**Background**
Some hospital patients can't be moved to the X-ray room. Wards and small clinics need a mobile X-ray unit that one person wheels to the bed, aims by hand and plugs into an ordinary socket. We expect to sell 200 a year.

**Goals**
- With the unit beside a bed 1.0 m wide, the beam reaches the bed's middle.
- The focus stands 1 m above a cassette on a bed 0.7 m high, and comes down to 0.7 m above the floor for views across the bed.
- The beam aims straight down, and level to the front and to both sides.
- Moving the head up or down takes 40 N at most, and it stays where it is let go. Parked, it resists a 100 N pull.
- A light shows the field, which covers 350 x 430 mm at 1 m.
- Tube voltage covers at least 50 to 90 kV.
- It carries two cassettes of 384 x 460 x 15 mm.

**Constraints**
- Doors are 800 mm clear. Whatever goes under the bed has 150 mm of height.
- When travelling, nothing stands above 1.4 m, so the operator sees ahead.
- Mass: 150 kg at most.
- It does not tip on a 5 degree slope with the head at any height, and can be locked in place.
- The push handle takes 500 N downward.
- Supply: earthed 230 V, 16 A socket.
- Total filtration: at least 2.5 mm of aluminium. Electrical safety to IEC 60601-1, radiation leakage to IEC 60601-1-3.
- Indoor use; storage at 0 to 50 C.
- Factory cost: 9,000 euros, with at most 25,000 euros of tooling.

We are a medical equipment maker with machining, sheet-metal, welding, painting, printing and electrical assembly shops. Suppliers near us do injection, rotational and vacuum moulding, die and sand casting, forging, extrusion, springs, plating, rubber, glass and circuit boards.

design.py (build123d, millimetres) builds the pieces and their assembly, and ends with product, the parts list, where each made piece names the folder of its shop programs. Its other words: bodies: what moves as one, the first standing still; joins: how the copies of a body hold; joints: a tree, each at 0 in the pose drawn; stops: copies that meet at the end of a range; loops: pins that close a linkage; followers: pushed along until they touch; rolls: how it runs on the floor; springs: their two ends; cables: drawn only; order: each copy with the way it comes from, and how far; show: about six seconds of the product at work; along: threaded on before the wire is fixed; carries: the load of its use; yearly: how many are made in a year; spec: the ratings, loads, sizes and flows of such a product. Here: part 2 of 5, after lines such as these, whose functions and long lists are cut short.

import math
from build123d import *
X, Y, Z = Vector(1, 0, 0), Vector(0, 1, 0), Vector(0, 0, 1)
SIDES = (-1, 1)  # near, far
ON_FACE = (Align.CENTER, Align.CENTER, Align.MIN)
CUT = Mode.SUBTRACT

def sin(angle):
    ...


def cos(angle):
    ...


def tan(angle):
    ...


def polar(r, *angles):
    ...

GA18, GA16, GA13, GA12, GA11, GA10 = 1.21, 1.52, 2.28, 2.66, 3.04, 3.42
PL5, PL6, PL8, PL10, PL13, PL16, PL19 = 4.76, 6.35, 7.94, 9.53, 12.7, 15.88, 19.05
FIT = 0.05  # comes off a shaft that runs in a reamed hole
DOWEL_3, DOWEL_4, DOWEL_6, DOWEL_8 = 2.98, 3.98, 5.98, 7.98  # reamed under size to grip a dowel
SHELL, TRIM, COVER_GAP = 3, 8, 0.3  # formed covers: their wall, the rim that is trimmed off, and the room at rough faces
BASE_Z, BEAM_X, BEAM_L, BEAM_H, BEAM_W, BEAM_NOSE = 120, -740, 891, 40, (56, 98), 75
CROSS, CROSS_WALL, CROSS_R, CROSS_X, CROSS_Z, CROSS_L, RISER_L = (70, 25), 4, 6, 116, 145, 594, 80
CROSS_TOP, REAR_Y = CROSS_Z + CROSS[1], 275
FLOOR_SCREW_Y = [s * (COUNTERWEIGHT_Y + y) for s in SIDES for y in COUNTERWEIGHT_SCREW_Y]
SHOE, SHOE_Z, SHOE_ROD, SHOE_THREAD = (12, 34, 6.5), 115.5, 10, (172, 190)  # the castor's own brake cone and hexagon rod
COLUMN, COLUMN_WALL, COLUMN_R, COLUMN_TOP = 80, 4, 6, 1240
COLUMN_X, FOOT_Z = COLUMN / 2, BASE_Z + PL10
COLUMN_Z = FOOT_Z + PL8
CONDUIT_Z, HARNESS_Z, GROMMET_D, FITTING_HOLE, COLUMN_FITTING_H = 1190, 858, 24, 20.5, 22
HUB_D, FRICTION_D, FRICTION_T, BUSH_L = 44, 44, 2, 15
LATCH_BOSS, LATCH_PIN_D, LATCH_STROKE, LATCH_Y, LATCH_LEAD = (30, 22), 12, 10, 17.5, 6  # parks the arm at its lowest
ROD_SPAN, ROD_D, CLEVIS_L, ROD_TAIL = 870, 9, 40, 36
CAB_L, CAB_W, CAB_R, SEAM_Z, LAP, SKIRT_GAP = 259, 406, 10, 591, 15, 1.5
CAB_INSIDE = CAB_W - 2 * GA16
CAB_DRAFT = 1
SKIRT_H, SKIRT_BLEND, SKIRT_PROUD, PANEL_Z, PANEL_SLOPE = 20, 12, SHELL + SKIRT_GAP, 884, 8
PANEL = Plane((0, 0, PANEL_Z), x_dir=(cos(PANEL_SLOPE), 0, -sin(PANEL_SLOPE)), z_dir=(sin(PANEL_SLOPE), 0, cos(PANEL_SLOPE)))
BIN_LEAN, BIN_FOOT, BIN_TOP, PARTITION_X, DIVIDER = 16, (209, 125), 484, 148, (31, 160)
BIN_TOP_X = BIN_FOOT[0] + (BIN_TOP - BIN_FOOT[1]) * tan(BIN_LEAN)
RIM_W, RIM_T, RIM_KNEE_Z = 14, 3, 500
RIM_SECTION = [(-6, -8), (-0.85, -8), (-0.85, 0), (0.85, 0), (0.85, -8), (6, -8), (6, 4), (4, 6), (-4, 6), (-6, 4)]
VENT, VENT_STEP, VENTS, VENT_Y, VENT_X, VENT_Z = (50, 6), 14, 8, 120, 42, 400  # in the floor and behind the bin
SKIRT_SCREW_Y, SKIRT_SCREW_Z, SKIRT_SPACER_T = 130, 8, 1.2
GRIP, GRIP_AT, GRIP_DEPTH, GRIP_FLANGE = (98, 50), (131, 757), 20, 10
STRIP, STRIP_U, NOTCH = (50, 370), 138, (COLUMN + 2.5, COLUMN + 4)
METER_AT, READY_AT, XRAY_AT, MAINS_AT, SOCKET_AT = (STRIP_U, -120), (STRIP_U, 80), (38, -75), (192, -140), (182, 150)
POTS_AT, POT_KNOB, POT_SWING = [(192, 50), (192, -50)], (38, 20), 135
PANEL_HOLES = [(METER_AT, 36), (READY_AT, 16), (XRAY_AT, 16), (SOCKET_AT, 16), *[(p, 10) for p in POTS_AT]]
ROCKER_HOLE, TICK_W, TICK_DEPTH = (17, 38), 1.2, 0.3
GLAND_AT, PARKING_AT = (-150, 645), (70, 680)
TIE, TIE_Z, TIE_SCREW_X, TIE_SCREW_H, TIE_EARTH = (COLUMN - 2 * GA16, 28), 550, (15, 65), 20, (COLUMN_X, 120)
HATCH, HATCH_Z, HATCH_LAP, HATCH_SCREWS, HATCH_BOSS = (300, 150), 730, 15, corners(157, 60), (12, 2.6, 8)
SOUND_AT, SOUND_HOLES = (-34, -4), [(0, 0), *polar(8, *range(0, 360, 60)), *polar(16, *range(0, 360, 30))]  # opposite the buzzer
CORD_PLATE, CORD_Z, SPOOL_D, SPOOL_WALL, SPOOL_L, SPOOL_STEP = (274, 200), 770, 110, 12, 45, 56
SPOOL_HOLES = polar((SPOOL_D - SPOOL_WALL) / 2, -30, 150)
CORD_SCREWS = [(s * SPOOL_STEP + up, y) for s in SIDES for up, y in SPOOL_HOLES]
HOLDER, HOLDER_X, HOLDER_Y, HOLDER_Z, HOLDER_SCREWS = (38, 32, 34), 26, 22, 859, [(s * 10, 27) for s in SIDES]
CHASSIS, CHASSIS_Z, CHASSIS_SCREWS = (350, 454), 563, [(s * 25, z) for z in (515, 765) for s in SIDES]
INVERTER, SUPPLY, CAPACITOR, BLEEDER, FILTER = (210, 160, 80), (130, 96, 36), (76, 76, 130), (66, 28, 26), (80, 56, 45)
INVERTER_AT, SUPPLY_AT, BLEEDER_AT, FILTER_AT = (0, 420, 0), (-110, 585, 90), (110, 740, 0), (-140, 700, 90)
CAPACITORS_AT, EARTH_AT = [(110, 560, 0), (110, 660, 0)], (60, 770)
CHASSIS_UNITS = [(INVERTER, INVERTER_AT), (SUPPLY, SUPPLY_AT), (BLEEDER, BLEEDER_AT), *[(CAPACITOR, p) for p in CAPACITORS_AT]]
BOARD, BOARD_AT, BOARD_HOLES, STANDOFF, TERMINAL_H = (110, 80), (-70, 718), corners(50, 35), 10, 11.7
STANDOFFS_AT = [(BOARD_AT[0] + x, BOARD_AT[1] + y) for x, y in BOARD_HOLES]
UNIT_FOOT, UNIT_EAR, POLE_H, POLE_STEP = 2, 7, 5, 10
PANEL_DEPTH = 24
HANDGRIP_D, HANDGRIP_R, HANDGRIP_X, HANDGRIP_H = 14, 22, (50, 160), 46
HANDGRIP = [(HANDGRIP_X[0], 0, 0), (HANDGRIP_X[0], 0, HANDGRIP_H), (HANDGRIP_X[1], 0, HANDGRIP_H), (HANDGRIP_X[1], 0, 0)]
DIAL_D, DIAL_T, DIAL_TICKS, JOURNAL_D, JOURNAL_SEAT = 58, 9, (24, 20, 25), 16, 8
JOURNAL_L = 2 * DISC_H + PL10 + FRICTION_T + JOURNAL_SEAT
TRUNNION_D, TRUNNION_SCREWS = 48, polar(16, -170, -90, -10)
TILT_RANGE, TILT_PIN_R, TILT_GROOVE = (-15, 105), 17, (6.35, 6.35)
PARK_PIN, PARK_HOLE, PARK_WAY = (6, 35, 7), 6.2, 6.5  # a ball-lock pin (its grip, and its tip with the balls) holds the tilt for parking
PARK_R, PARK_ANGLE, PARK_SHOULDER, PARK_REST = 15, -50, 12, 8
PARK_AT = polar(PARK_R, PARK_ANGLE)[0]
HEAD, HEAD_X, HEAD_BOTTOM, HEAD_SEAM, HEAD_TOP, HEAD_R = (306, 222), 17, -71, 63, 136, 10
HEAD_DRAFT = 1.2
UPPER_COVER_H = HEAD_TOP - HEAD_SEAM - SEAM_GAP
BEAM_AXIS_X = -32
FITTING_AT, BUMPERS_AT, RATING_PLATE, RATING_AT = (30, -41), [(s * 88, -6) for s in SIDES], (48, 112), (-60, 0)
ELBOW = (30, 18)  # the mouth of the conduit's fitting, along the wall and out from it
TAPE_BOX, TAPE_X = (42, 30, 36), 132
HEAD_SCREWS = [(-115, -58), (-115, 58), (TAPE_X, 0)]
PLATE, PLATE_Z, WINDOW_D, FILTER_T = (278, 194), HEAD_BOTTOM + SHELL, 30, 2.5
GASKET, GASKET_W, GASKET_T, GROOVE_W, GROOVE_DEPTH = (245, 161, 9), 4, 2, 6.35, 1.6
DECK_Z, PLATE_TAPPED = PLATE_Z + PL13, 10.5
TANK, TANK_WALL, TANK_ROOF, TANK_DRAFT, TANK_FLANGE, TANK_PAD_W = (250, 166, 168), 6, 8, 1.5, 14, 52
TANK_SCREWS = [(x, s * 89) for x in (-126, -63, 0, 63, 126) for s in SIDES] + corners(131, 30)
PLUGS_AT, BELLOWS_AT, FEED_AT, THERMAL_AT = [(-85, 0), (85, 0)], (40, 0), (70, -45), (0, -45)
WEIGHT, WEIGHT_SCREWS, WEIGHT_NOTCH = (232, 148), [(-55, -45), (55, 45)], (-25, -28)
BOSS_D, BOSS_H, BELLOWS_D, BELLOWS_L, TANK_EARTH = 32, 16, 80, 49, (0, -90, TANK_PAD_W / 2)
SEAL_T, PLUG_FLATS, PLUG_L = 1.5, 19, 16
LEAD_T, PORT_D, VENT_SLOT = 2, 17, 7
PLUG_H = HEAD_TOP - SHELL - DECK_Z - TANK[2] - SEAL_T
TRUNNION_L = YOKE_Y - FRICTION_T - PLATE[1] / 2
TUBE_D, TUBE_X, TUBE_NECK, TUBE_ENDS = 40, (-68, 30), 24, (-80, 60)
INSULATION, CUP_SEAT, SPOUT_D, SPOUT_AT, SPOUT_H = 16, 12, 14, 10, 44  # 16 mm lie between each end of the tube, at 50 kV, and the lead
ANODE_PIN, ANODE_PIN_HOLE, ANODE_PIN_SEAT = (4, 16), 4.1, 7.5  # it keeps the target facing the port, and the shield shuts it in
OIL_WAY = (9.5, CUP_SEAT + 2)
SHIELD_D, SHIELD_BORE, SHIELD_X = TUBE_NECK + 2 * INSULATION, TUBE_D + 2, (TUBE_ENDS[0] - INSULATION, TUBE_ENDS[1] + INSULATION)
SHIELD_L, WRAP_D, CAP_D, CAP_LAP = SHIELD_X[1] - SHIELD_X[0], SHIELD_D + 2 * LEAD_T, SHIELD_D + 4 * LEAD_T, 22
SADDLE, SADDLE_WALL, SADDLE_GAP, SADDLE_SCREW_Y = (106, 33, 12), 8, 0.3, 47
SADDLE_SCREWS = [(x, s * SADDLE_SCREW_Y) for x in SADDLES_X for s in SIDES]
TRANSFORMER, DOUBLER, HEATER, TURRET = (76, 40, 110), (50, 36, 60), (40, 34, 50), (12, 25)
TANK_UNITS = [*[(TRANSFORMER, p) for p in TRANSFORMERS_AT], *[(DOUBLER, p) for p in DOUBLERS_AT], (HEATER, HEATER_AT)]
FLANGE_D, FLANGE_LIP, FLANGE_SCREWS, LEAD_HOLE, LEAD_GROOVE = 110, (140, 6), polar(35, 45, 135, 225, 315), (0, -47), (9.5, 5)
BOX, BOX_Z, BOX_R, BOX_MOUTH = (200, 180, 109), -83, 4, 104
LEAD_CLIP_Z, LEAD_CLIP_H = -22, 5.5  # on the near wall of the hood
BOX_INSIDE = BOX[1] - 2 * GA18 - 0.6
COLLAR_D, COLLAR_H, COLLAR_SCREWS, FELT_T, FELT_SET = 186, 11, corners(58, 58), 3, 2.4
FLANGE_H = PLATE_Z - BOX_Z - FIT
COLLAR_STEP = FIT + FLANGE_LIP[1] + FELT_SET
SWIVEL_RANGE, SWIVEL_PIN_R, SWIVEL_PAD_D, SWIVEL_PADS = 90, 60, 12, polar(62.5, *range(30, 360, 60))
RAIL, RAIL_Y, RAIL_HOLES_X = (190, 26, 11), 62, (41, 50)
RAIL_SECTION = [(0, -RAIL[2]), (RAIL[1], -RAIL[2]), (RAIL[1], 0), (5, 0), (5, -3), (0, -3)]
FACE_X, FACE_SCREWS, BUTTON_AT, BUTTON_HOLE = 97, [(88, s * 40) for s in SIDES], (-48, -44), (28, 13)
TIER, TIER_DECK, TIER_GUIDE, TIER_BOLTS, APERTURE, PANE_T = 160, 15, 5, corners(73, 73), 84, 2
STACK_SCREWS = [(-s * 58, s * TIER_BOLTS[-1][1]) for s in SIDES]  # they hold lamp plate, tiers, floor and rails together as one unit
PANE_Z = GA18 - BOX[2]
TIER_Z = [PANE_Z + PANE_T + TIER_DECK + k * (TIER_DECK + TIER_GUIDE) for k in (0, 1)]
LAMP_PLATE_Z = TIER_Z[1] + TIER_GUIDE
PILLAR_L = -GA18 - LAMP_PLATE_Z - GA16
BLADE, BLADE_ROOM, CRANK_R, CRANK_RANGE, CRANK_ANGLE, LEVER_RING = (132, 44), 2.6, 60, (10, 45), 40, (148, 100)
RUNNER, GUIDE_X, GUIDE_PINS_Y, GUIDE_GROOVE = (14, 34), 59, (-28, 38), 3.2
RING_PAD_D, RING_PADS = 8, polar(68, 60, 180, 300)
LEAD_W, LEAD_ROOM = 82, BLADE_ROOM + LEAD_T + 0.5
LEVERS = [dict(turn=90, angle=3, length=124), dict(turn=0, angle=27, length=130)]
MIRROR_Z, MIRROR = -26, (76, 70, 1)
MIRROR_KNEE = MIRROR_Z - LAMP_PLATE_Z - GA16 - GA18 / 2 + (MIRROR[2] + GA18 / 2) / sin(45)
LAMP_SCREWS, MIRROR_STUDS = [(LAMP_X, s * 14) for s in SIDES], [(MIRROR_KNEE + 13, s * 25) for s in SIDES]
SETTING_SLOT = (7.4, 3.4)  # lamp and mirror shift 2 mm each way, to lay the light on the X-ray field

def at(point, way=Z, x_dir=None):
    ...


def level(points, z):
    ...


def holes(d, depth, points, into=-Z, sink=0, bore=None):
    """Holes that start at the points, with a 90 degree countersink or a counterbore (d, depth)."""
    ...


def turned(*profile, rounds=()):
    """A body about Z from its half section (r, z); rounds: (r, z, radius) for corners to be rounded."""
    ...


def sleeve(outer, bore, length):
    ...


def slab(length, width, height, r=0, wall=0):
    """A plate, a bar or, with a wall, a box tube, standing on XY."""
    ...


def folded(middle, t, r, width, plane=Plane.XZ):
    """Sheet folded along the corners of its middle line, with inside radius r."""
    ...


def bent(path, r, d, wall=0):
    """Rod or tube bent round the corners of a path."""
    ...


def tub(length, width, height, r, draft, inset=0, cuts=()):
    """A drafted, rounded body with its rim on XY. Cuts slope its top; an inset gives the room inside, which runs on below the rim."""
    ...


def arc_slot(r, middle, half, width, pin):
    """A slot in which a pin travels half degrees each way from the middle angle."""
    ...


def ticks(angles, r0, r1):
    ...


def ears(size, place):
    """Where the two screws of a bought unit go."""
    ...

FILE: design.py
def make_handgrip():
    with BuildPart() as grip:
        add(bent(HANDGRIP, HANDGRIP_R, HANDGRIP_D))
        holes(6, 16, [HANDGRIP[0], HANDGRIP[-1]], Z)
    return grip.part

def make_trunnion():
    with BuildPart() as trunnion:
        add(sleeve(TRUNNION_D, 6, TRUNNION_L))
        holes(JOURNAL_D, JOURNAL_SEAT, [(0, 0, TRUNNION_L)])
        holes(5.5, TRUNNION_L, level(TRUNNION_SCREWS, TRUNNION_L), bore=(9.5, 7))
        holes(PARK_HOLE, TRUNNION_L, level([PARK_AT], TRUNNION_L))
        holes(9, TRUNNION_L - PARK_SHOULDER, level([PARK_AT], 0), Z)  # the parking pin's balls lock behind this shoulder
        extrude(Pos(Z=TRUNNION_L) * arc_slot(TILT_PIN_R, 90, (TILT_RANGE[1] - TILT_RANGE[0]) / 2, TILT_GROOVE[0], 6), -TILT_GROOVE[1], mode=CUT)
    return trunnion.part


def make_tilt_washer():
    with BuildPart() as washer:
        add(sleeve(TRUNNION_D, JOURNAL_D + 0.4, FRICTION_T))
        holes(6.3, FRICTION_T, [(TILT_PIN_R, 0, 0)], Z)
        holes(PARK_WAY, FRICTION_T, level(polar(PARK_R, 90 - PARK_ANGLE + sum(TILT_RANGE) / 2), 0), Z)
    return washer.part


def make_dial():
    """Its journal carries the head in the yoke, and the back of the near one squeezes two disc springs."""
    r, j, (count, r0, r1) = DIAL_D / 2, (JOURNAL_D - FIT) / 2, DIAL_TICKS
    with BuildPart() as dial:
        add(turned((0, -JOURNAL_L), (j - 0.5, -JOURNAL_L), (j, 0.5 - JOURNAL_L), (j, 0), (r, 0), (r, DIAL_T - 2), (r - 2, DIAL_T), (0, DIAL_T)))
        holes(6.6, DIAL_T + JOURNAL_L, [(0, 0, DIAL_T)], sink=13.5)
        holes(PARK_WAY, DIAL_T, level([PARK_AT], DIAL_T))
        extrude(Pos(Z=DIAL_T) * ticks(range(0, 360, 360 // count), r0, r1), -TICK_DEPTH, mode=CUT)
    return dial.part


# ---- Head

def head_wall(side, y, z):
    """A place on the front (-1) or rear (1) wall of the lower cover."""
    return at((HEAD_X + side * (HEAD[0] / 2 - (HEAD_SEAM - z) * tan(HEAD_DRAFT)), y, z), (side * cos(HEAD_DRAFT), 0, -sin(HEAD_DRAFT)), Y)


def upper_cover_body(inset):
    return tub(*HEAD, UPPER_COVER_H, HEAD_R, HEAD_DRAFT, inset)


def lower_cover_body(inset):
    return Pos(HEAD_X, 0, HEAD_SEAM) * Rot(X=180) * tub(*HEAD, HEAD_SEAM - HEAD_BOTTOM, HEAD_R, HEAD_DRAFT, inset)


def make_upper_cover():
    with BuildPart() as cover:
        add(upper_cover_body(0))
        add(upper_cover_body(SHELL), mode=CUT)
        holes(5.5, SHELL, level(PLUGS_AT, UPPER_COVER_H))
    return cover.part


def make_lower_cover():
    fitting = Plane(head_wall(1, *FITTING_AT))
    with BuildPart() as cover:
        add(lower_cover_body(0))
        add(lower_cover_body(SHELL), mode=CUT)
        holes(FLANGE_D + 2, SHELL, [(BEAM_AXIS_X, 0, HEAD_BOTTOM)], Z)
        holes(4.5, SHELL, level(HEAD_SCREWS, HEAD_BOTTOM), Z)
        holes(TRUNNION_D + 2, HEAD[1], [(0, HEAD[1] / 2, 0)], -Y)
        holes(FITTING_HOLE, SHELL + 1, [fitting.origin], -fitting.z_dir)
    return cover.part


def make_rating_plate():
    with BuildPart() as plate:
        add(slab(*RATING_PLATE, 0.61, 2))
    return plate.part


def make_tape_holder():
    length, w, h = TAPE_BOX
    with BuildPart() as holder:
        with Locations(at((0, w / 2, -h / 2), -Y, X)):
            add(slab(length, h, w, 9, 4))
        holes(4.5, 4, [(0, 0, 0)])
        holes(10, 4, [(0, 0, -h)], Z)
    return holder.part


def tank_room():
    """The tank's inside, with a boss under the roof for each thread."""
    length, width, h = TANK
    with BuildPart() as room:
        add(tub(length, width, h - TANK_ROOF + TANK_WALL, 12, TANK_DRAFT, TANK_WALL))
        with BuildSketch(Plane.XY.offset(h - TANK_ROOF)):
            with Locations(*PLUGS_AT, BELLOWS_AT, FEED_AT, *WEIGHT_SCREWS):
                Circle(BOSS_D / 2)
        extrude(amount=TANK_ROOF - BOSS_H, taper=10, mode=CUT)
        fillet([wire.edge() for wire in room.faces().filter_by(Axis.Z).sort_by(Axis.Z)[-1].inner_wires()], 3)
        with BuildSketch(Plane.XY.offset(h - BOSS_H)):  # a slot through each filling boss lets the air out from under the roof
            with Locations(*PLUGS_AT):
                Rectangle(BOSS_D + 10, VENT_SLOT)
        extrude(amount=BOSS_H - TANK_ROOF, taper=5)
    return room.part


def tank_body(stock=0):
    """The tank's outside; for the pattern, stock stands on the two trunnion pads, with draft."""
    axis = -DECK_Z
    with BuildPart() as tank:
        add(tub(*TANK, 12, TANK_DRAFT))
        with BuildSketch():
            RectangleRounded(*PLATE, 14)
        extrude(amount=TANK_FLANGE, taper=TANK_DRAFT)
        fillet(tank.faces().filter_by(Axis.Z).sort_by(Axis.Z)[1].inner_wires()[0].edges(), 3)
        with BuildSketch(Plane.XZ) as pad:
            with Locations((-HEAD_X, 0)):
                Trapezoid(TANK_PAD_W + 5, axis + TANK_PAD_W / 2, 88, align=(Align.CENTER, Align.MIN))
            fillet(pad.vertices().group_by(Axis.Y)[-1], 20)
        extrude(amount=PLATE[1] / 2 + 2 * stock, both=True)
        fillet([e for e in tank.edges(Select.NEW) if e.center().Z > TANK_FLANGE + 6], 2.5)
        for s in SIDES if stock else ():
            split(bisect_by=Plane((0, s * (PLATE[1] / 2 + 2 * stock), 0), z_dir=(0, s, tan(TANK_DRAFT))), keep=Keep.BOTTOM)
    return tank.part


def make_tank():
    h, axis = TANK[2], -DECK_Z
    with BuildPart() as tank:
        add(tank_body())
        add(tank_room(), mode=CUT)
        holes(5, TANK_FLANGE + 4, level(TANK_SCREWS, 0), Z)
        holes(12, BOSS_H, level([*PLUGS_AT, BELLOWS_AT], h))
        holes(20, BOSS_H, level([FEED_AT], h))
        holes(6, BOSS_H - 2.5, level(WEIGHT_SCREWS, h))
        holes(4, 12, [Vector(TANK_EARTH) + (-HEAD_X, 0, axis)])
        for s in SIDES:
            holes(5, 14, [(x - HEAD_X, s * PLATE[1] / 2, axis + z) for x, z in TRUNNION_SCREWS], -s * Y)
    return tank.part


def make_trim_weight():
    """It offsets the collimator, so that the head's centre of mass lies near the roll and tilt axes."""
    with BuildPart() as weight:
        with BuildSketch() as plan:
            Rectangle(*WEIGHT)
            with Locations(WEIGHT_NOTCH):
                Rectangle(*WEIGHT, align=(Align.MIN, Align.MAX), mode=CUT)
            fillet(plan.vertices(), 10)
        extrude(amount=PL16)
        holes(28, PL16, level([*PLUGS_AT, BELLOWS_AT], PL16))
        holes(6.6, PL16, level(WEIGHT_SCREWS, PL16), sink=13.5)
    return weight.part


def gasket_ring(width, height):
    length, across, r = GASKET
    return slab(length + width, across + width, height, r + width / 2, width)


def make_gasket():
    with BuildPart() as gasket:
        add(gasket_ring(GASKET_W, GASKET_T))
    return gasket.part


TANK_UNIT_SCREWS = [p for size, place in TANK_UNITS for p in ears(size, place)]


def make_tank_plate():
    """The floor of its pocket is the beam window and the aluminium filter."""
    with BuildPart() as plate:
        with Locations((HEAD_X, 0, 0)):
            add(slab(*PLATE, PL13, 14))
        with Locations((HEAD_X, 0, PL13 - GROOVE_DEPTH)):
            add(gasket_ring(GROOVE_W, GROOVE_DEPTH), mode=CUT)
        holes(5.5, PL13, [(HEAD_X + x, y, 0) for x, y in TANK_SCREWS], Z, sink=11.3)
        holes(WINDOW_D, PL13 - FILTER_T, [(BEAM_AXIS_X, 0, 0)], Z)
        holes(5, PLATE_TAPPED, [(BEAM_AXIS_X + x, y, 0) for x, y in FLANGE_SCREWS], Z)
        holes(4, PLATE_TAPPED, level(HEAD_SCREWS, 0), Z)
        holes(5, PLATE_TAPPED, level(SADDLE_SCREWS, PL13))
        holes(4, PLATE_TAPPED, level(TANK_UNIT_SCREWS, PL13))
        with BuildSketch():  # the lamp leads run in this groove
            SlotCenterPoint((BEAM_AXIS_X, -PLATE[1] / 2), (BEAM_AXIS_X, LEAD_HOLE[1]), LEAD_GROOVE[0])
        extrude(amount=LEAD_GROOVE[1], mode=CUT)
    return plate.part

def make_saddle():  # an arch that presses the tube's housing down on the plate
    (w, h, t), r, foot = SADDLE, WRAP_D / 2, SADDLE_GAP - CAP_D / 2
    with BuildPart() as saddle:
        with BuildSketch() as side:
            Circle(r + SADDLE_WALL)
            with Locations((0, foot)):
                Rectangle(w, h, align=(Align.CENTER, Align.MIN))
            fillet(side.vertices().filter_by(lambda v: v.Y > 0 and abs(v.X) < w / 2 - 1), 4)
            Circle(r, mode=CUT)
            Rectangle(2 * r, w, align=(Align.CENTER, Align.MAX), mode=CUT)
        extrude(amount=t / 2, both=True)
        holes(5.5, h, [(s * SADDLE_SCREW_Y, foot + h, 0) for s in SIDES], -Y)
    return saddle.part


def ported(outer, bore, port):
    """A tube along Z with the beam's port on +X, and a hole for each high-voltage bush opposite."""
    with BuildPart() as tube:
        add(sleeve(outer, bore, SHIELD_L))
        holes(port, outer / 2, [(outer / 2, 0, BEAM_AXIS_X - SHIELD_X[0])], -X)
        holes(SPOUT_D, outer / 2, [(-outer / 2, 0, z) for z in (SPOUT_AT, SHIELD_L - SPOUT_AT)], X)
    return tube.part


def make_tube_shield():  # it insulates the tube from its lead housing
    return ported(SHIELD_D, SHIELD_BORE, PORT_D + 3)


def make_tube_cup():  # it carries one end of the tube and insulates it from the lead cap
    r, seat, end = SHIELD_BORE / 2 - 0.1, TUBE_NECK / 2 + 0.1, INSULATION + CUP_SEAT
    with BuildPart() as cup:
        add(turned((0, 0), (r, 0), (r, end), (seat, end), (seat, INSULATION), (10, INSULATION), (10, 2.5), (0, 2.5)))
        holes(SPOUT_D, r, [(-r, 0, SPOUT_AT)], X)
        holes(ANODE_PIN_HOLE, r, [(r, 0, end - CUP_SEAT / 2)], -X)
        with Locations((-r, 0, end)):  # oil comes in at the port, cools the anode's stem, and rises through this slot to the spout
            Box(2 * r, *OIL_WAY, align=(Align.CENTER, Align.CENTER, Align.MAX), mode=CUT)
    return cup.part

def make_spout_bush():  # it takes the high-voltage leads in, and pins cap, pipe, shield and cup together
    r, end = SPOUT_D / 2 - 0.1, TUBE_NECK / 2 + 2 - SPOUT_H
    with BuildPart() as bush:
        add(turned((5.5, end), (r, end), (r, 0), (r + 2, 0), (r + 2, 2), (5.5, 2)))
    return bush.part


def make_fill_plug():  # also carries the upper cover
    with BuildPart() as plug:
        add(turned((0, -PLUG_L), (4.8, -PLUG_L), (6, 1.2 - PLUG_L), (6, -3.15), (4.7, -3.15), (4.7, 0), (0, 0)))
        with BuildSketch():
            RegularPolygon(PLUG_FLATS / 2, 6, major_radius=False)
        extrude(amount=PLUG_H)
        holes(5, 12, [(0, 0, PLUG_H)])
    return plug.part


def make_swivel_flange():  # its bore is the entry cone
    (lip, h), r = FLANGE_LIP, FLANGE_D / 2 - 0.15
    with BuildPart() as flange:
        add(turned((17, 0), (lip / 2, 0), (lip / 2, h), (r, h), (r, FLANGE_H), (13, FLANGE_H)))
        holes(7, FLANGE_H, level(FLANGE_SCREWS, 0), Z, bore=(12, 6.5))  # wide, to centre the collimator under the focus
        holes(8, FLANGE_H, level([LEAD_HOLE], 0), Z)
        holes(DOWEL_4, h, [(SWIVEL_PIN_R, 0, 0)], Z)
    return flange.part


def make_collar():
    lip, r = FLANGE_LIP[0] / 2 + 0.5, COLLAR_D / 2
    with BuildPart() as collar:
        add(turned((lip, 0), (r, 0), (r, COLLAR_H - 1), (r - 1, COLLAR_H), (FLANGE_D / 2, COLLAR_H), (FLANGE_D / 2, COLLAR_STEP), (lip, COLLAR_STEP)))
        holes(4, COLLAR_H, level(COLLAR_SCREWS, 0), Z)
    return collar.part


def make_swivel_felt():
    with BuildPart() as felt:
        Cylinder(SWIVEL_PAD_D / 2, FELT_T, align=ON_FACE)
    return felt.part


# ---- Collimator

def make_hood():
    length, w, h = BOX
    y, top = (w - GA18) / 2, -GA18 / 2
    with BuildPart() as hood:
        add(folded([(-y, -h), (-y, top), (y, top), (y, -h)], GA18, BOX_R, length, Plane.YZ))
        holes(BOX_MOUTH, GA18, [(0, 0, 0)])
        holes(4.5, GA18, level(COLLAR_SCREWS + TIER_BOLTS, 0))
        extrude(arc_slot(SWIVEL_PIN_R, 0, SWIVEL_RANGE, 4.6, 4), -GA18, mode=CUT)
    return hood.part


def make_box_floor():
    length, _, h = BOX
    x, z = (GA18 - length) / 2, GA18 / 2 - h
    with BuildPart() as floor:
        add(folded([(x, -GA18 - 0.3), (x, z), (length / 2, z)], GA18, BOX_R, BOX_INSIDE))
        fillet(floor.edges().filter_by(Axis.X).group_by(Axis.Z)[-1], BOX_R)
        with Locations((0, 0, -h)):
            add(slab(APERTURE, APERTURE, GA18, 6), mode=CUT)
        holes(4.5, GA18, level(TIER_BOLTS, -h), Z)
        holes(3.4, GA18, level(STACK_SCREWS, -h), Z)
        holes(3.2, GA18, level(FACE_SCREWS, -h), Z)
    return floor.part


def make_control_face():
    x, z = FACE_X + GA16 / 2, PANE_Z + GA16 / 2
    with BuildPart() as face:
        add(folded([(TIER / 2 + 1, z), (x, z), (x, -GA18 - 0.3)], GA16, GA16, BOX_INSIDE))
        fillet(face.edges().filter_by(Axis.X).group_by(Axis.Z)[-1], BOX_R)
        with BuildSketch(Plane.YZ.offset(FACE_X)):
            for lever, height in zip(LEVERS, TIER_Z):
                low, high = (x * tan(lever["angle"] + a - CRANK_ANGLE) for a in CRANK_RANGE)
                with Locations(((low + high) / 2, height + GA12 / 2)):
                    SlotCenterToCenter(high - low + 11, 4)
            with Locations(BUTTON_AT):
                Rectangle(*BUTTON_HOLE)
        extrude(amount=GA16, mode=CUT)
        holes(2.3, GA16, level(FACE_SCREWS, PANE_Z), Z)
    return face.part


def make_rail():
    length, w, h = RAIL
    with BuildPart() as rail:
        with BuildSketch(Plane.YZ):
            Polygon(*RAIL_SECTION, align=None)
        extrude(amount=length / 2, both=True)
        holes(4.5, h, [(x, y - RAIL_Y, -h) for x, y in TIER_BOLTS if y > 0], Z, bore=(8, 4.5))
        holes(3, 8.5, [(x, y - RAIL_Y, 0) for x, y in STACK_SCREWS if y > 0])
        holes(5, 6, [(-x, w, -h / 2) for x in RAIL_HOLES_X], -Y)
    return rail.part


def make_pane():
    with BuildPart() as pane:
        add(slab(TIER, TIER, PANE_T, 5))
        holes(4.5, PANE_T, level(TIER_BOLTS, 0), Z)
        holes(3.4, PANE_T, level(STACK_SCREWS, 0), Z)
        with BuildSketch(Plane.XY.offset(PANE_T)):  # the cross whose shadow marks the middle of the field
            Rectangle(APERTURE, 0.2)
            Rectangle(0.2, APERTURE)
        extrude(amount=-TICK_DEPTH, mode=CUT)
    return pane.part


def blade_edge(angle):
    return CRANK_R * (sin(angle) - sin(CRANK_RANGE[0]))


BLADE_STROKE = blade_edge(CRANK_RANGE[1])
BLADE_POCKET = (BLADE[0] + 2, 2 * (BLADE[1] + BLADE_STROKE))
GROOVE_Y = (GUIDE_PINS_Y[0] - 0.5, GUIDE_PINS_Y[1] + BLADE_STROKE + 0.5)
LEAD_POCKET = (APERTURE, BLADE_POCKET[1] + 2)


def make_blade_deck():
    with BuildPart() as deck:
        with Locations((0, 0, -TIER_DECK)):
            add(slab(TIER, TIER, TIER_DECK, 5))
            add(slab(APERTURE, APERTURE, TIER_DECK, 6), mode=CUT)
        with Locations((0, 0, -BLADE_ROOM)):
            add(slab(*BLADE_POCKET, BLADE_ROOM, 6), mode=CUT)
        with Locations((0, 0, -LEAD_ROOM)):
            add(slab(*LEAD_POCKET, LEAD_ROOM, 6), mode=CUT)
        with BuildSketch():
            for s in SIDES:
                SlotCenterPoint((s * GUIDE_X, s * sum(GROOVE_Y) / 2), (s * GUIDE_X, s * GROOVE_Y[1]), GUIDE_GROOVE)
        extrude(amount=-BLADE_ROOM - GUIDE_GROOVE, mode=CUT)
        holes(4.5, TIER_DECK, level(TIER_BOLTS, 0))
        holes(3.4, TIER_DECK, level(STACK_SCREWS + [(y, -x) for x, y in STACK_SCREWS], 0))  # one pair for each tier
    return deck.part


def make_blade():
    """Two pins in its long runner guide it, close by the crank pin; the lead under it stops the beam."""
    near, far = (CRANK_R * cos(a) for a in CRANK_RANGE[::-1])
    outer, inner = BLADE[0] / 2, BLADE[0] / 2 - RUNNER[0]
    with BuildPart() as blade:
        with BuildSketch() as plan:
            Polygon((2 - inner, 0), (inner, 0), (inner, -RUNNER[1]), (outer, -RUNNER[1]), (outer, BLADE[1]), (2 - inner, BLADE[1]), align=None)
            fillet(plan.vertices().group_by(Axis.Y)[-1], 6)
            with Locations(((near + far) / 2, CRANK_R * sin(CRANK_RANGE[0]))):
                SlotCenterToCenter(far - near + 1, 4.2, mode=CUT)
        extrude(amount=GA13)
        holes(DOWEL_3, GA13, [(GUIDE_X, y, GA13) for y in GUIDE_PINS_Y])
    return blade.part


def lever_ring(turn, angle, length):
    with BuildPart() as ring:
        with BuildSketch():
            Circle(LEVER_RING[0] / 2)
            Rectangle(length, 8, align=(Align.MIN, Align.CENTER))
            Circle(LEVER_RING[1] / 2, mode=CUT)
        extrude(amount=GA12)
        pins = turn + CRANK_ANGLE - angle
        holes(DOWEL_4, GA12, level(polar(CRANK_R, pins, pins + 180), GA12))
    return ring.part


def make_lower_ring():
    return lever_ring(**LEVERS[0])


def make_upper_ring():
    return lever_ring(**LEVERS[1])


def make_ring_guide():
    with BuildPart() as guide:
        with BuildSketch():
            RectangleRounded(TIER, TIER, 5)
            Circle(LEVER_RING[0] / 2 + 0.2, mode=CUT)
            Polygon((0, 0), *polar(TIER, -34, 38), align=None, mode=CUT)
        extrude(amount=TIER_GUIDE)
        holes(4.5, TIER_GUIDE, level(TIER_BOLTS, 0), Z)
        holes(3.6, TIER_GUIDE, level(STACK_SCREWS, 0), Z)
    return guide.part


def make_ring_felt():
    with BuildPart() as felt:
        Cylinder(RING_PAD_D / 2, FELT_T, align=ON_FACE)
    return felt.part


def make_lever_knob():
    with BuildPart() as knob:
        add(slab(12, 7, 12, 2))
        with Locations((0, 0, 3)):
            add(slab(8.2, GA12 + 0.2, 9), mode=CUT)
    return knob.part


def setting_slots(points, turn=0):
    with BuildSketch() as slots:
        with Locations(*points):
            SlotOverall(*SETTING_SLOT, rotation=turn)
    return slots.sketch


def make_lamp_plate():
    with BuildPart() as plate:
        with Locations((-8, 0, 0)):
            add(slab(TIER + 16, TIER, GA16, 5))
        add(slab(66, 72, GA16, 4), mode=CUT)
        holes(4.5, GA16, level(TIER_BOLTS, 0), Z)
        holes(3.4, GA16, level(STACK_SCREWS, 0), Z)
        holes(3, GA16, level(MIRROR_STUDS, 0), Z)
        extrude(setting_slots(LAMP_SCREWS), GA16, mode=CUT)
    return plate.part


def make_mirror_bracket():
    knee, arm = (MIRROR_KNEE, GA18 / 2), 84
    with BuildPart() as bracket:
        add(folded([(knee[0] + 22, knee[1]), knee, (knee[0] - arm * cos(45), knee[1] + arm * sin(45))], GA18, GA18, MIRROR[1] + 4))
        with BuildSketch(Plane((knee[0], 0, knee[1]), x_dir=Z - X, z_dir=X + Z)):
            with Locations((arm / 2 + 1, 0)):
                RectangleRounded(arm - 14, MIRROR[1] - 12, 3)
        extrude(amount=GA18, both=True, mode=CUT)
        extrude(setting_slots(MIRROR_STUDS), GA18, mode=CUT)
    return bracket.part


def make_pillar():
    with BuildPart() as pillar:
        Cylinder(5, PILLAR_L, align=ON_FACE)
        holes(4, 14, [(0, 0, 0)], Z)
        holes(4, 14, [(0, 0, PILLAR_L)])
    return pillar.part


# ---- Cabinet

def make_near_side():
    t, bottom, top = GA16, BASE_Z, SEAM_Z + LAP
    y, rear = (t - CAB_W) / 2, BIN_TOP_X + 2
    with BuildPart() as side:
        add(folded([(t / 2, -COLUMN / 2 - 0.5), (t / 2, y), (rear + 5, y)], t, 8.5, 3 * top, Plane.XY))
        with BuildSketch(Plane.XZ):
            Polygon((0, bottom), (rear - (BIN_TOP - bottom) * tan(BIN_LEAN), bottom), (rear, BIN_TOP), (CAB_L + 1, RIM_KNEE_Z), (CAB_L + 1, SEAM_Z - 1),
                    (CAB_L - CAB_R, SEAM_Z - 1), (CAB_L - CAB_R, top), (0, top), align=None)
            with Locations((CROSS_X, CROSS_TOP + 0.5)):
                Rectangle(CROSS[0] + 1, CROSS_TOP, align=(Align.CENTER, Align.MAX), mode=CUT)
        extrude(amount=CAB_W, mode=Mode.INTERSECT)
        with Locations((0, 0, bottom)):
            Box(10, 98, COLUMN_Z - bottom + 1, align=ON_FACE, mode=CUT)
        holes(2.8, t, [(0, -SKIRT_SCREW_Y, SEAM_Z + SKIRT_SCREW_Z)], X)
    return side.part


def make_far_side():
    return mirror(make_near_side(), Plane.XZ)


def make_partition():
    """The cabinet's floor, and the wall between the electrics and the bin."""
    t = GA16
    floor, x, top = CROSS_TOP + t / 2, CAB_L - t / 2, SEAM_Z + LAP
    with BuildPart() as wall:
        add(folded([(t, floor), (PARTITION_X, floor), (x, floor + (x - PARTITION_X) / tan(BIN_LEAN)), (x, top)], t, t, CAB_INSIDE))
        fillet(wall.edges().filter_by(Axis.Z).group_by(Axis.X)[0], 9)
        with Locations((0, 0, floor)):
            Box(2 * COLUMN + 2, COLUMN + 4, 10, mode=CUT)
        with Locations(*[(x, s * CAB_W / 2, SEAM_Z - 1) for s in SIDES]):
            Box(10, 2 * CAB_R, 2 * LAP, align=ON_FACE, mode=CUT)
        behind_bin = Plane((PARTITION_X + (VENT_Z - floor) * tan(BIN_LEAN), 0, VENT_Z), x_dir=(sin(BIN_LEAN), 0, cos(BIN_LEAN)), z_dir=(-cos(BIN_LEAN), 0, sin(BIN_LEAN)))
        for plane in (Plane((VENT_X, 0, floor)), behind_bin):
            with BuildSketch(plane):
                with GridLocations(0, 2 * VENT_Y, 1, 2), GridLocations(0, VENT_STEP, 1, VENTS):
                    SlotOverall(*VENT)
            extrude(amount=t, both=True, mode=CUT)
        holes(8, t, [(CROSS_X, y, CROSS_TOP) for y in FLOOR_SCREW_Y], Z)
        holes(2.8, t, [(CAB_L, s * SKIRT_SCREW_Y, SEAM_Z + SKIRT_SCREW_Z) for s in SIDES], -X)
    return wall.part


def make_cabinet_tie():
    """A shelf in each front corner of the cabinet, screwed to the column."""
    (depth, h), t, y = TIE, PL5, -COLUMN / 2 - PL5 / 2
    with BuildPart() as tie:
        add(folded([(-CAB_INSIDE / 2, t / 2), (y, t / 2), (y, h)], t, t, depth, Plane.YZ))
        fillet(tie.edges().filter_by(Axis.Z).group_by(Axis.Y)[0], 9)
        holes(4.5, t, [(x - COLUMN_X, -COLUMN / 2, TIE_SCREW_H) for x in TIE_SCREW_X], -Y)
        holes(4, t, [(0, -TIE_EARTH[1], t)])
    return tie.part


def make_bin_wall():
    with BuildPart() as wall:
        add(folded([(CROSS_X + CROSS[0] / 2 + 1, BIN_FOOT[1]), BIN_FOOT, (BIN_TOP_X, BIN_TOP)], GA16, GA16, CAB_INSIDE))
    return wall.part


def make_divider():
    with BuildPart() as divider:
        add(slab(DIVIDER[1], CAB_INSIDE, GA16))
    return divider.part


def make_rim_side():
    x0, x1, tip = CAB_L - 8, CAB_L - 8 + RIM_W, Vector(BIN_TOP_X + 6, BIN_TOP - 2)
    up, slope = Vector(sin(BIN_LEAN), cos(BIN_LEAN)), tan(BIN_LEAN)
    low, high = tip - up * 8, tip + up * (RIM_W - 8)
    with BuildPart() as rim:
        with BuildSketch() as plan:
            Polygon((x0, SEAM_Z - 1), (x0, low.Y + (low.X - x0) * slope), low, high, (x1, high.Y + (high.X - x1) * slope), (x1, SEAM_Z - 1), align=None)
            fillet(plan.vertices().group_by(Axis.X)[0].sort_by(Axis.Y)[0], 12)
            fillet(plan.vertices().sort_by(Axis.X)[-2:], 3)
        extrude(amount=RIM_T / 2, both=True)
    return rim.part


def make_rim_bar():
    with BuildPart() as rim:
        with BuildSketch():
            Polygon(*RIM_SECTION, align=None)
        extrude(amount=CAB_INSIDE / 2 - 0.3, both=True)
    return rim.part


def console_wall(way, across, z, proud=0):
    """A place on the console's wall that faces this way; across is y on the front and rear, x on the sides."""
    out = proud - (z - SEAM_Z) * tan(CAB_DRAFT)
    point = (CAB_L / 2 + way.X * (CAB_L / 2 + out), across, z) if way.X else (across, way.Y * (CAB_W / 2 + out), z)
    return at(point, way * cos(CAB_DRAFT) + Z * sin(CAB_DRAFT), Z.cross(way))


def console_body(inset):
    length, width, middle, below = CAB_L, CAB_W, Pos(CAB_L / 2, 0, SEAM_Z), TRIM if inset else 0
    out = SKIRT_PROUD - inset + below * tan(CAB_DRAFT)
    with BuildPart() as body:
        with BuildSketch(Plane.XY.offset(-below)):
            RectangleRounded(length + 2 * out, width + 2 * out, CAB_R + out)
        extrude(amount=below + SKIRT_H, taper=CAB_DRAFT)
        extrude(body.faces().sort_by(Axis.Z)[-1], SKIRT_BLEND + 4, taper=math.degrees(math.atan(SKIRT_PROUD / SKIRT_BLEND)) + CAB_DRAFT)
        add(tub(length, width, PANEL_Z - SEAM_Z + 10, CAB_R - 1, CAB_DRAFT, inset, [Plane(middle.inverse() * PANEL.location)]))
    return middle * body.part


def make_console():
    with BuildPart() as console:
        add(console_body(0))
        add(console_body(SHELL), mode=CUT)
        with Locations((0, 0, SEAM_Z)):
            Box(24, NOTCH[1], PANEL_Z, align=ON_FACE, mode=CUT)
        with BuildSketch(PANEL):
            RectangleRounded(2 * NOTCH[0], NOTCH[1], 6)
            for spot, d in PANEL_HOLES:
                with Locations(spot):
                    Circle(d / 2 + 0.25)
            with Locations(MAINS_AT):
                RectangleRounded(*ROCKER_HOLE, 1.6)
        extrude(amount=-SHELL - 1, mode=CUT)
        with BuildSketch(Plane.XZ):
            with Locations(GRIP_AT):
                RectangleRounded(*GRIP, 6)
        extrude(amount=CAB_W, both=True, mode=CUT)
        holes(16.5, 15, [(-5, *GLAND_AT)], X)
        with BuildSketch(Plane((CAB_L, 0, HATCH_Z), x_dir=Y, z_dir=X)):
            RectangleRounded(*HATCH, 10)
        extrude(amount=-10, mode=CUT)
        hatch = Plane(console_wall(X, 0, HATCH_Z))
        holes(HATCH_BOSS[1], SHELL + 1, [hatch.from_local_coords(p) for p in HATCH_SCREWS], -hatch.z_dir)
        holes(4, 10, [(PARKING_AT[0] + x, CAB_W / 2, PARKING_AT[1] + z) for x, z in HOLDER_SCREWS], -Y)
        holes(5, CAB_L + 20, [(-10, s * SKIRT_SCREW_Y, SEAM_Z + SKIRT_SCREW_Z) for s in SIDES], X)
    return console.part


def make_hatch_boss():  # solvent-welded inside the console
    with BuildPart() as boss:
        add(sleeve(*HATCH_BOSS))
    return boss.part

def make_hatch():  # the way to the board, the supply and the capacitors
    with BuildPart() as hatch:
        add(slab(*[side + 2 * HATCH_LAP for side in HATCH], SHELL, 10))
        holes(4, SHELL, level(HATCH_SCREWS, SHELL))
        holes(4, SHELL, [(SOUND_AT[0] + y, SOUND_AT[1] + z, SHELL) for y, z in SOUND_HOLES])
    return hatch.part


def grip_body(inset):
    ramp = Plane((0, GRIP[1] / 2, GRIP_DEPTH + 2), z_dir=(0, -sin(16), cos(16)))
    return tub(GRIP[0] + 4, GRIP[1] + 4, GRIP_DEPTH + 10, 6, 6, inset, [ramp])


def make_grip_cup():
    with BuildPart() as cup:
        add(slab(GRIP[0] + 2 * GRIP_FLANGE, GRIP[1] + 2 * GRIP_FLANGE, 2))
        add(grip_body(0))
        add(grip_body(2), mode=CUT)
    return cup.part


def make_panel_strip():
    with BuildPart() as strip:
        add(slab(*STRIP, GA16, 2))
        for (u, y), d in PANEL_HOLES[:2]:
            holes(d + 0.5, GA16, [(u - STRIP_U, y, GA16)])
    return strip.part


def make_pot_knob():
    d, h = POT_KNOB
    with BuildPart() as knob:
        add(turned((11, 0), (d / 2, 0), (d / 2 - 1, h), (0, h), (0, 6), (11, 6), rounds=[(d / 2 - 1, h, 2)]))
        holes(6, 16, [(0, 0, 0)], Z)
        holes(4, d / 2, [(d / 2, 0, 10)], -X)
        holes(3, 1, [(5 - d / 2, 0, h)])
    return knob.part


def make_cord_plate():
    with BuildPart() as plate:
        add(slab(*CORD_PLATE, GA11, 20))
        holes(4.5, GA11, level(CORD_SCREWS, GA11))
        holes(4, GA11, [(HOLDER_Z + z - CORD_Z, HOLDER_Y + y, GA11) for y, z in HOLDER_SCREWS])
    return plate.part

def make_spool():
    with BuildPart() as spool:
        add(sleeve(SPOOL_D, SPOOL_D - 2 * SPOOL_WALL, SPOOL_L))
        holes(5, SPOOL_L, level(SPOOL_HOLES, SPOOL_L))
    return spool.part


def make_holder():  # one parks the hand switch, one the mains plug
    length, _, h = HOLDER
    with BuildPart() as holder:
        with Locations((-length / 2, 0, 0)):
            add(slab(*HOLDER, 3))
        holes(13, h, [(-HOLDER_X, 0, h)], bore=(18.6, h - 4))
        with Locations((-length, 0, 0)):  # the cord slips out through this slot
            Box(2 * (length - HOLDER_X), 10.5, h, align=ON_FACE, mode=CUT)
        holes(2.8, 12, [(0, y, z) for y, z in HOLDER_SCREWS], -X)
        holes(PARK_WAY, h, [(-PARK_REST, 0, h)])  # the parking pin stands here
    return holder.part


CHASSIS_UNIT_SCREWS = [p for size, place in CHASSIS_UNITS for p in ears(size, place)]


def make_chassis():
    with BuildPart() as chassis:
        with Locations((0, CHASSIS_Z, 0)):
            add(slab(*CHASSIS, PL5, 10))
        holes(4.5, PL5, level(CHASSIS_SCREWS, PL5))
        holes(4, PL5, level([*CHASSIS_UNIT_SCREWS, *ears(FILTER, FILTER_AT), EARTH_AT], PL5))
        holes(4.2, PL5, level(STANDOFFS_AT, PL5))
    return chassis.part


def make_board():
    with BuildPart() as board:
        add(slab(*BOARD, 1.6))
        holes(3.2, 1.6, level(BOARD_HOLES, 1.6))
    return board.part


# ---- Bought parts

def screw(standard, d, length):
    """Cap (ISO4762), button (ISO7380), countersunk (ISO10642) or tapping screw, the shank toward -Z."""
    r = d / 2
    cap, button = {3: 5.5, 4: 7, 5: 8.5, 6: 10, 8: 13}.get(d, 0) / 2, {6: 5.25, 8: 7}.get(d, 0.95 * d)
    head = {"ISO4762": [(r, 0), (cap, 0), (cap, 0.9 * d), (0.9 * cap, d), (0, d)],
            "ISO7380": [(r, 0), (button, 0), (button, 0.08 * d), (0.9 * button, 0.22 * d), (0.4 * d, 0.55 * d), (0, 0.55 * d)],
            "ISO10642": [(r, -0.62 * d), (1.12 * d, 0), (0, 0)],
            "TAPPING": [(r, 0), (button, 0), (button, 0.48 * d), (0.63 * d, 0.83 * d), (0, 0.83 * d)],
            "ISO4026": [(r, 0), (0, 0)]}[standard]
    tip = [(0.1 * d, -length), (r, 0.8 * d - length)] if standard == "TAPPING" else [(r - 0.5, -length), (r, 0.5 - length)]
    with BuildPart() as body:
        add(turned((0, -length), *tip, *head))
        with BuildSketch(Plane.XY.offset(head[-1][1])):
            RegularPolygon(0.3 * d, 6)
        extrude(amount=-0.4 * d, mode=CUT)
    return body.part


def nut(d, flats, h):
    with BuildPart() as body:
        with BuildSketch():
            RegularPolygon(flats / 2, 6, major_radius=False)
            Circle(d / 2, mode=CUT)
        extrude(amount=h)
    return body.part


def dowel(d, length):
    return turned((0, 0), (0.4 * d, 0), (d / 2, d / 10), (d / 2, length - d / 10), (0.4 * d, length), (0, length))


def castor(wheel, tread, height, trail, head, stem, bore):
    """Stem, fork, hub and tyre of a swivel castor that stands on XY and trails toward +X."""
    r, top, gap = wheel / 2, height - 6, tread / 2 + 3
    with BuildPart() as fixed:
        add(turned((0, top), (head / 2 - 4, top), (head / 2 - 4, height), (stem[0] / 2, height), (stem[0] / 2, height + stem[1]), (0, height + stem[1])))
        if bore:
            with BuildSketch():
                RegularPolygon(SHOE_ROD / 2 + 0.1, 6, major_radius=False)
            extrude(amount=2 * height, mode=CUT)
    with BuildPart() as fork:
        with BuildSketch(Plane.XZ) as side:
            Polygon((-head / 2 + 4, top - 6), (trail - 9, r - 11), (trail + 12, r - 11), (trail + 6, top - 6), align=None)
            fillet(side.vertices().group_by(Axis.Y)[0], 9)
        extrude(amount=gap + 2.5, both=True)
        Box(4 * wheel, 2 * gap, top - 8.5, align=ON_FACE, mode=CUT)
        add(turned((0, top - 8.5), (head / 2, top - 8.5), (head / 2, top), (0, top), rounds=[(head / 2, top, 4)]))
        with Locations(at((trail, 0, r), Y)):
            Cylinder(4, 2 * gap + 14)
        with Locations(*[at((trail, s * (gap + 2.5), r), s * Y) for s in SIDES]):
            add(nut(6, 12, 3.5))
        if bore:
            holes(bore, 10, [(0, 0, top)])
    rim, w = 0.8 * r, tread / 2
    half = [(4.1, w + 2.7), (10, w + 2.7), (13, w - 5), (rim - 9, w - 5), (rim - 6, w), (rim, w)]
    hub = turned(*[(a, -b) for a, b in half], *half[::-1])
    tyre = turned((rim, -w), (r, -w), (r, w), (rim, w), rounds=[(r, -w, 6), (r, w, 6)])
    return fixed.part, fork.part, hub, tyre


def make_brake_shoe():
    """The hexagon keeps it from turning, so its cone locks the swivel as well as the wheel; its teeth are left off."""
    (tip, rim, rise), (low, high) = SHOE, SHOE_THREAD
    with BuildPart() as shoe:
        add(turned((0, SHOE_Z), (tip / 2, SHOE_Z), (rim / 2, SHOE_Z + rise), (rim / 2, SHOE_Z + rise + 3), (4, SHOE_Z + rise + 3), (4, high), (0, high)))
        with BuildSketch(Plane.XY.offset(low)):
            RegularPolygon(SHOE_ROD / 2, 6, major_radius=False)
        extrude(amount=SHOE_Z + rise - low)
    return shoe.part


def make_latch_body():
    with BuildPart() as body:
        add(sleeve(20, LATCH_PIN_D, LATCH_BOSS[1]))
        with Locations((0, 0, LATCH_BOSS[1])):
            add(nut(LATCH_PIN_D, 22, 10))
    return body.part


def make_latch_pin():
    r, knob = LATCH_PIN_D / 2 - 0.1, LATCH_BOSS[1] + 10 + LATCH_STROKE
    return turned((0, 0), (r - 1, 0), (r, 1), (r, knob), (10, knob), (10, knob + 12), (16, knob + 16), (16, knob + 24), (0, knob + 24), rounds=[(16, knob + 24, 4)])


def unit(size, pairs=1, r=3):
    """An electric unit on a foot with two screw holes, with pairs of terminals in a row on top."""
    length, width, h = size
    with BuildPart() as body:
        add(slab(length, width, h, r))
        add(slab(length + 4 * UNIT_EAR - 2, min(width, 40), UNIT_FOOT, 3))
        holes(4.5, UNIT_FOOT, level(ears(size, (0, 0, 0)), 0), Z)
        with Locations((0, 0, h)), GridLocations(POLE_STEP, 0, 2 * pairs, 1):
            Cylinder(2.5, POLE_H, align=ON_FACE)
    return body.part


def high_voltage_unit(size, pairs):
    """A potted unit whose high-voltage terminal stands on a turret, clear of the others."""
    with BuildPart() as body:
        add(unit(size, pairs))
        with Locations((0, TURRET[0], size[2])):
            Cylinder(5, TURRET[1], align=ON_FACE)
    return body.part


def poles(place, size, k=0, pairs=1):
    """The k-th pair of terminals of a unit."""
    return place * Pos((2 * k + 1 - pairs) * POLE_STEP, 0, size[2] + POLE_H)


def panel_part(head, thread, count=2):
    """A lamp, meter or socket: its head on the panel, a threaded barrel through it, and its tags."""
    with BuildPart() as body:
        add(head)
        Cylinder(thread / 2, PANEL_DEPTH - POLE_H, align=(Align.CENTER, Align.CENTER, Align.MAX))
        with Locations((0, 0, -PANEL_DEPTH)), GridLocations(POLE_STEP / (count - 1), 0, count, 1):
            Box(1, 4, POLE_H, align=ON_FACE)
    return body.part


def snap_switch(hole, panel, pairs):
    """A rocker or button that snaps into a panel of this thickness."""
    w, h = hole
    with BuildPart() as body:
        add(slab(w + 4, h + 4, 2, 1.5))
        add(slab(w - 3, h - 3, 6, 1.5))
        with Locations((0, 0, POLE_H - PANEL_DEPTH)):
            add(slab(w - 0.3, h - 0.3, PANEL_DEPTH - POLE_H, 1.6))
        with BuildSketch(Plane.XZ):
            Polygon((-w / 2 - 0.5, -panel - 0.05), (-w / 2 + 0.2, -panel - 5), (w / 2 - 0.2, -panel - 5), (w / 2 + 0.5, -panel - 0.05), align=None)
        extrude(amount=3, both=True)
        with Locations((0, 0, -PANEL_DEPTH)), GridLocations(POLE_STEP, 12, 2, pairs):
            Box(1, 4, POLE_H, align=ON_FACE)
    return body.part


def make_meter():
    with BuildPart() as bezel:
        add(slab(40, 66, 5, 2))
        chamfer(bezel.edges().group_by(Axis.Z)[-1], 1.5)
        with Locations((0, 0, 3)):
            add(slab(30, 50, 2, 4), mode=CUT)
        with Locations((0, 0, 3)):
            Box(24, 0.8, 0.6, align=ON_FACE)
    return panel_part(bezel.part, 36)


def make_pot():
    with BuildPart() as pot:
        add(turned((0, POLE_H - PANEL_DEPTH), (12, POLE_H - PANEL_DEPTH), (12, -SHELL), (5, -SHELL), (5, 6), (3.05, 6), (3.05, -6), (0, -6)))
        with Locations((0, 0, -PANEL_DEPTH)), GridLocations(POLE_STEP / 2, 0, 3, 1):
            Box(1, 4, POLE_H, align=ON_FACE)
    return pot.part


def gland(thread, flats, h, bore):
    with BuildPart() as body:
        add(turned((bore / 2, -8), (thread / 2, -8), (thread / 2, 0), (flats / 2, 0), (flats / 2, h), (bore / 2, h), rounds=[(flats / 2, h, 2.5)]))
        add(nut(bore + 1, flats, 3.5))
    return body.part


def make_elbow():
    """Its mouth points along the tilt axis, so that the conduit clears the yoke."""
    with BuildPart() as elbow:
        add(gland(20, 27, 6, 14))
        add(bent([(0, 0, 4), (0, 0, ELBOW[1]), (ELBOW[0], 0, ELBOW[1])], 12.5, 23, 4.5))
    return elbow.part


def make_grommet():
    r, t = GROMMET_D / 2, COLUMN_WALL
    return turned((r - 2, -t - 1.5), (r + 1, -t - 1.5), (r + 1, -t), (r, -t), (r, 0), (r + 2, 0), (r + 2, 1.5), (r - 2, 1.5))


def make_clip():
    with BuildPart() as clip:
        with BuildSketch(Plane.YZ):
            with Locations((-17, 11)):
                Circle(11)
            with Locations((-5, 0)):
                Rectangle(24, 1, align=(Align.CENTER, Align.MIN))
            with Locations((-17, 11)):
                Circle(10, mode=CUT)
        extrude(amount=6, both=True)
        holes(3.4, 1, [(0, 0, 1)])
    return clip.part


def make_lead_clip():
    with BuildPart() as clip:
        add(slab(16, 16, 1.5, 2))
        with Locations(at((0, -4, LEAD_CLIP_H), Y)):
            add(sleeve(9, 7, 8))
    return clip.part


def make_clevis():
    """DIN 71752 G10 x 40, its pin on Y."""
    with BuildPart() as clevis:
        with Locations((0, 0, -CLEVIS_L - 20)):
            add(slab(20, 20, CLEVIS_L + 32, 2))
        chamfer(clevis.edges().filter_by(Axis.Y).group_by(Axis.Z)[-1], 0.5)
        with Locations((0, 0, -CLEVIS_L)):
            Box(20, 10, 60, align=ON_FACE, mode=CUT)
        holes(10, 20, [(0, 10, 0)], -Y)
        holes(10, 20, [(0, 0, -CLEVIS_L)])
    return clevis.part


def make_clevis_pin():
    r = 5 - FIT / 2
    return turned((0, -2), (7, -2), (7, 0), (r, 0), (r, 20.1), (4, 20.1), (4, 21.15), (r, 21.15), (r, 24), (0, 24))


def make_e_clip():
    with BuildPart() as clip:
        add(sleeve(16, 8, 1))
        with Locations((8, 0, 0)):
            Box(16, 6.8, 4, mode=CUT)
    return clip.part


def make_xray_tube():
    r, neck, (start, end), (cathode, anode) = TUBE_D / 2, TUBE_NECK / 2, TUBE_X, TUBE_ENDS
    with BuildPart() as tube:
        add(turned((0, cathode), (neck, cathode), (neck, start + 0.2), (r, start + 0.2), (r, end), (neck, end), (neck, anode), (0, anode), rounds=[(r, start, 6), (r, end, 6)]))
        holes(ANODE_PIN_HOLE, ANODE_PIN_SEAT, [(neck, 0, anode - CUP_SEAT / 2)], -X)
    return tube.part


def make_bellows():
    """It is held at this length while the tank is filled and plugged at 20 C, so that it follows the oil both ways."""
    folds = [(BELLOWS_D / 2 - 4 * (k % 2), -4 - (BELLOWS_L - 4) * k / 12) for k in range(13)]
    return turned((0, -BELLOWS_L), *folds[::-1], (2, -4), (2, -6), (0, -6))


def make_bellows_stem():
    return turned((2, -4), (10, -4), (10, 0), (6, 0), (6, BOSS_H + 2), (2, BOSS_H + 2))


def make_lead_wrap():
    return ported(WRAP_D, SHIELD_D + 0.1, PORT_D)


def make_lead_cap():
    """It laps the pipe, and its spout is too long for a ray from the focus to pass."""
    r, bore = CAP_D / 2, WRAP_D / 2 + 0.05
    with BuildPart() as cap:
        add(turned((0, -LEAD_T), (r, -LEAD_T), (r, CAP_LAP), (0, CAP_LAP)))
        with Locations(at((0, 0, SPOUT_AT), -X)):
            Cylinder(SPOUT_D / 2 + LEAD_T, SPOUT_H, align=ON_FACE)
        holes(2 * bore, CAP_LAP, [(0, 0, CAP_LAP)])
        holes(SPOUT_D, SPOUT_H, [(-SPOUT_H, 0, SPOUT_AT)], X)
    return cap.part


def make_adjusting_nut():
    with BuildPart() as body:
        add(nut(10, 16, 8.4))
        add(turned((5, 8.4), (7.5, 8.4), (6.4, 11.4), (5, 11.4)))
    return body.part


def make_lamp():
    h = MIRROR_Z - LAMP_PLATE_Z - GA16
    with BuildPart() as lamp:
        add(slab(14, 40, 3, 3))
        add(turned((0, 0), (8, 0), (8, 14), (5, 14), (5, h + 9), (0, h + 9), rounds=[(5, h + 9, 4)]))
        extrude(setting_slots([(0, y) for _, y in LAMP_SCREWS], 90), 3, mode=CUT)
    return lamp.part
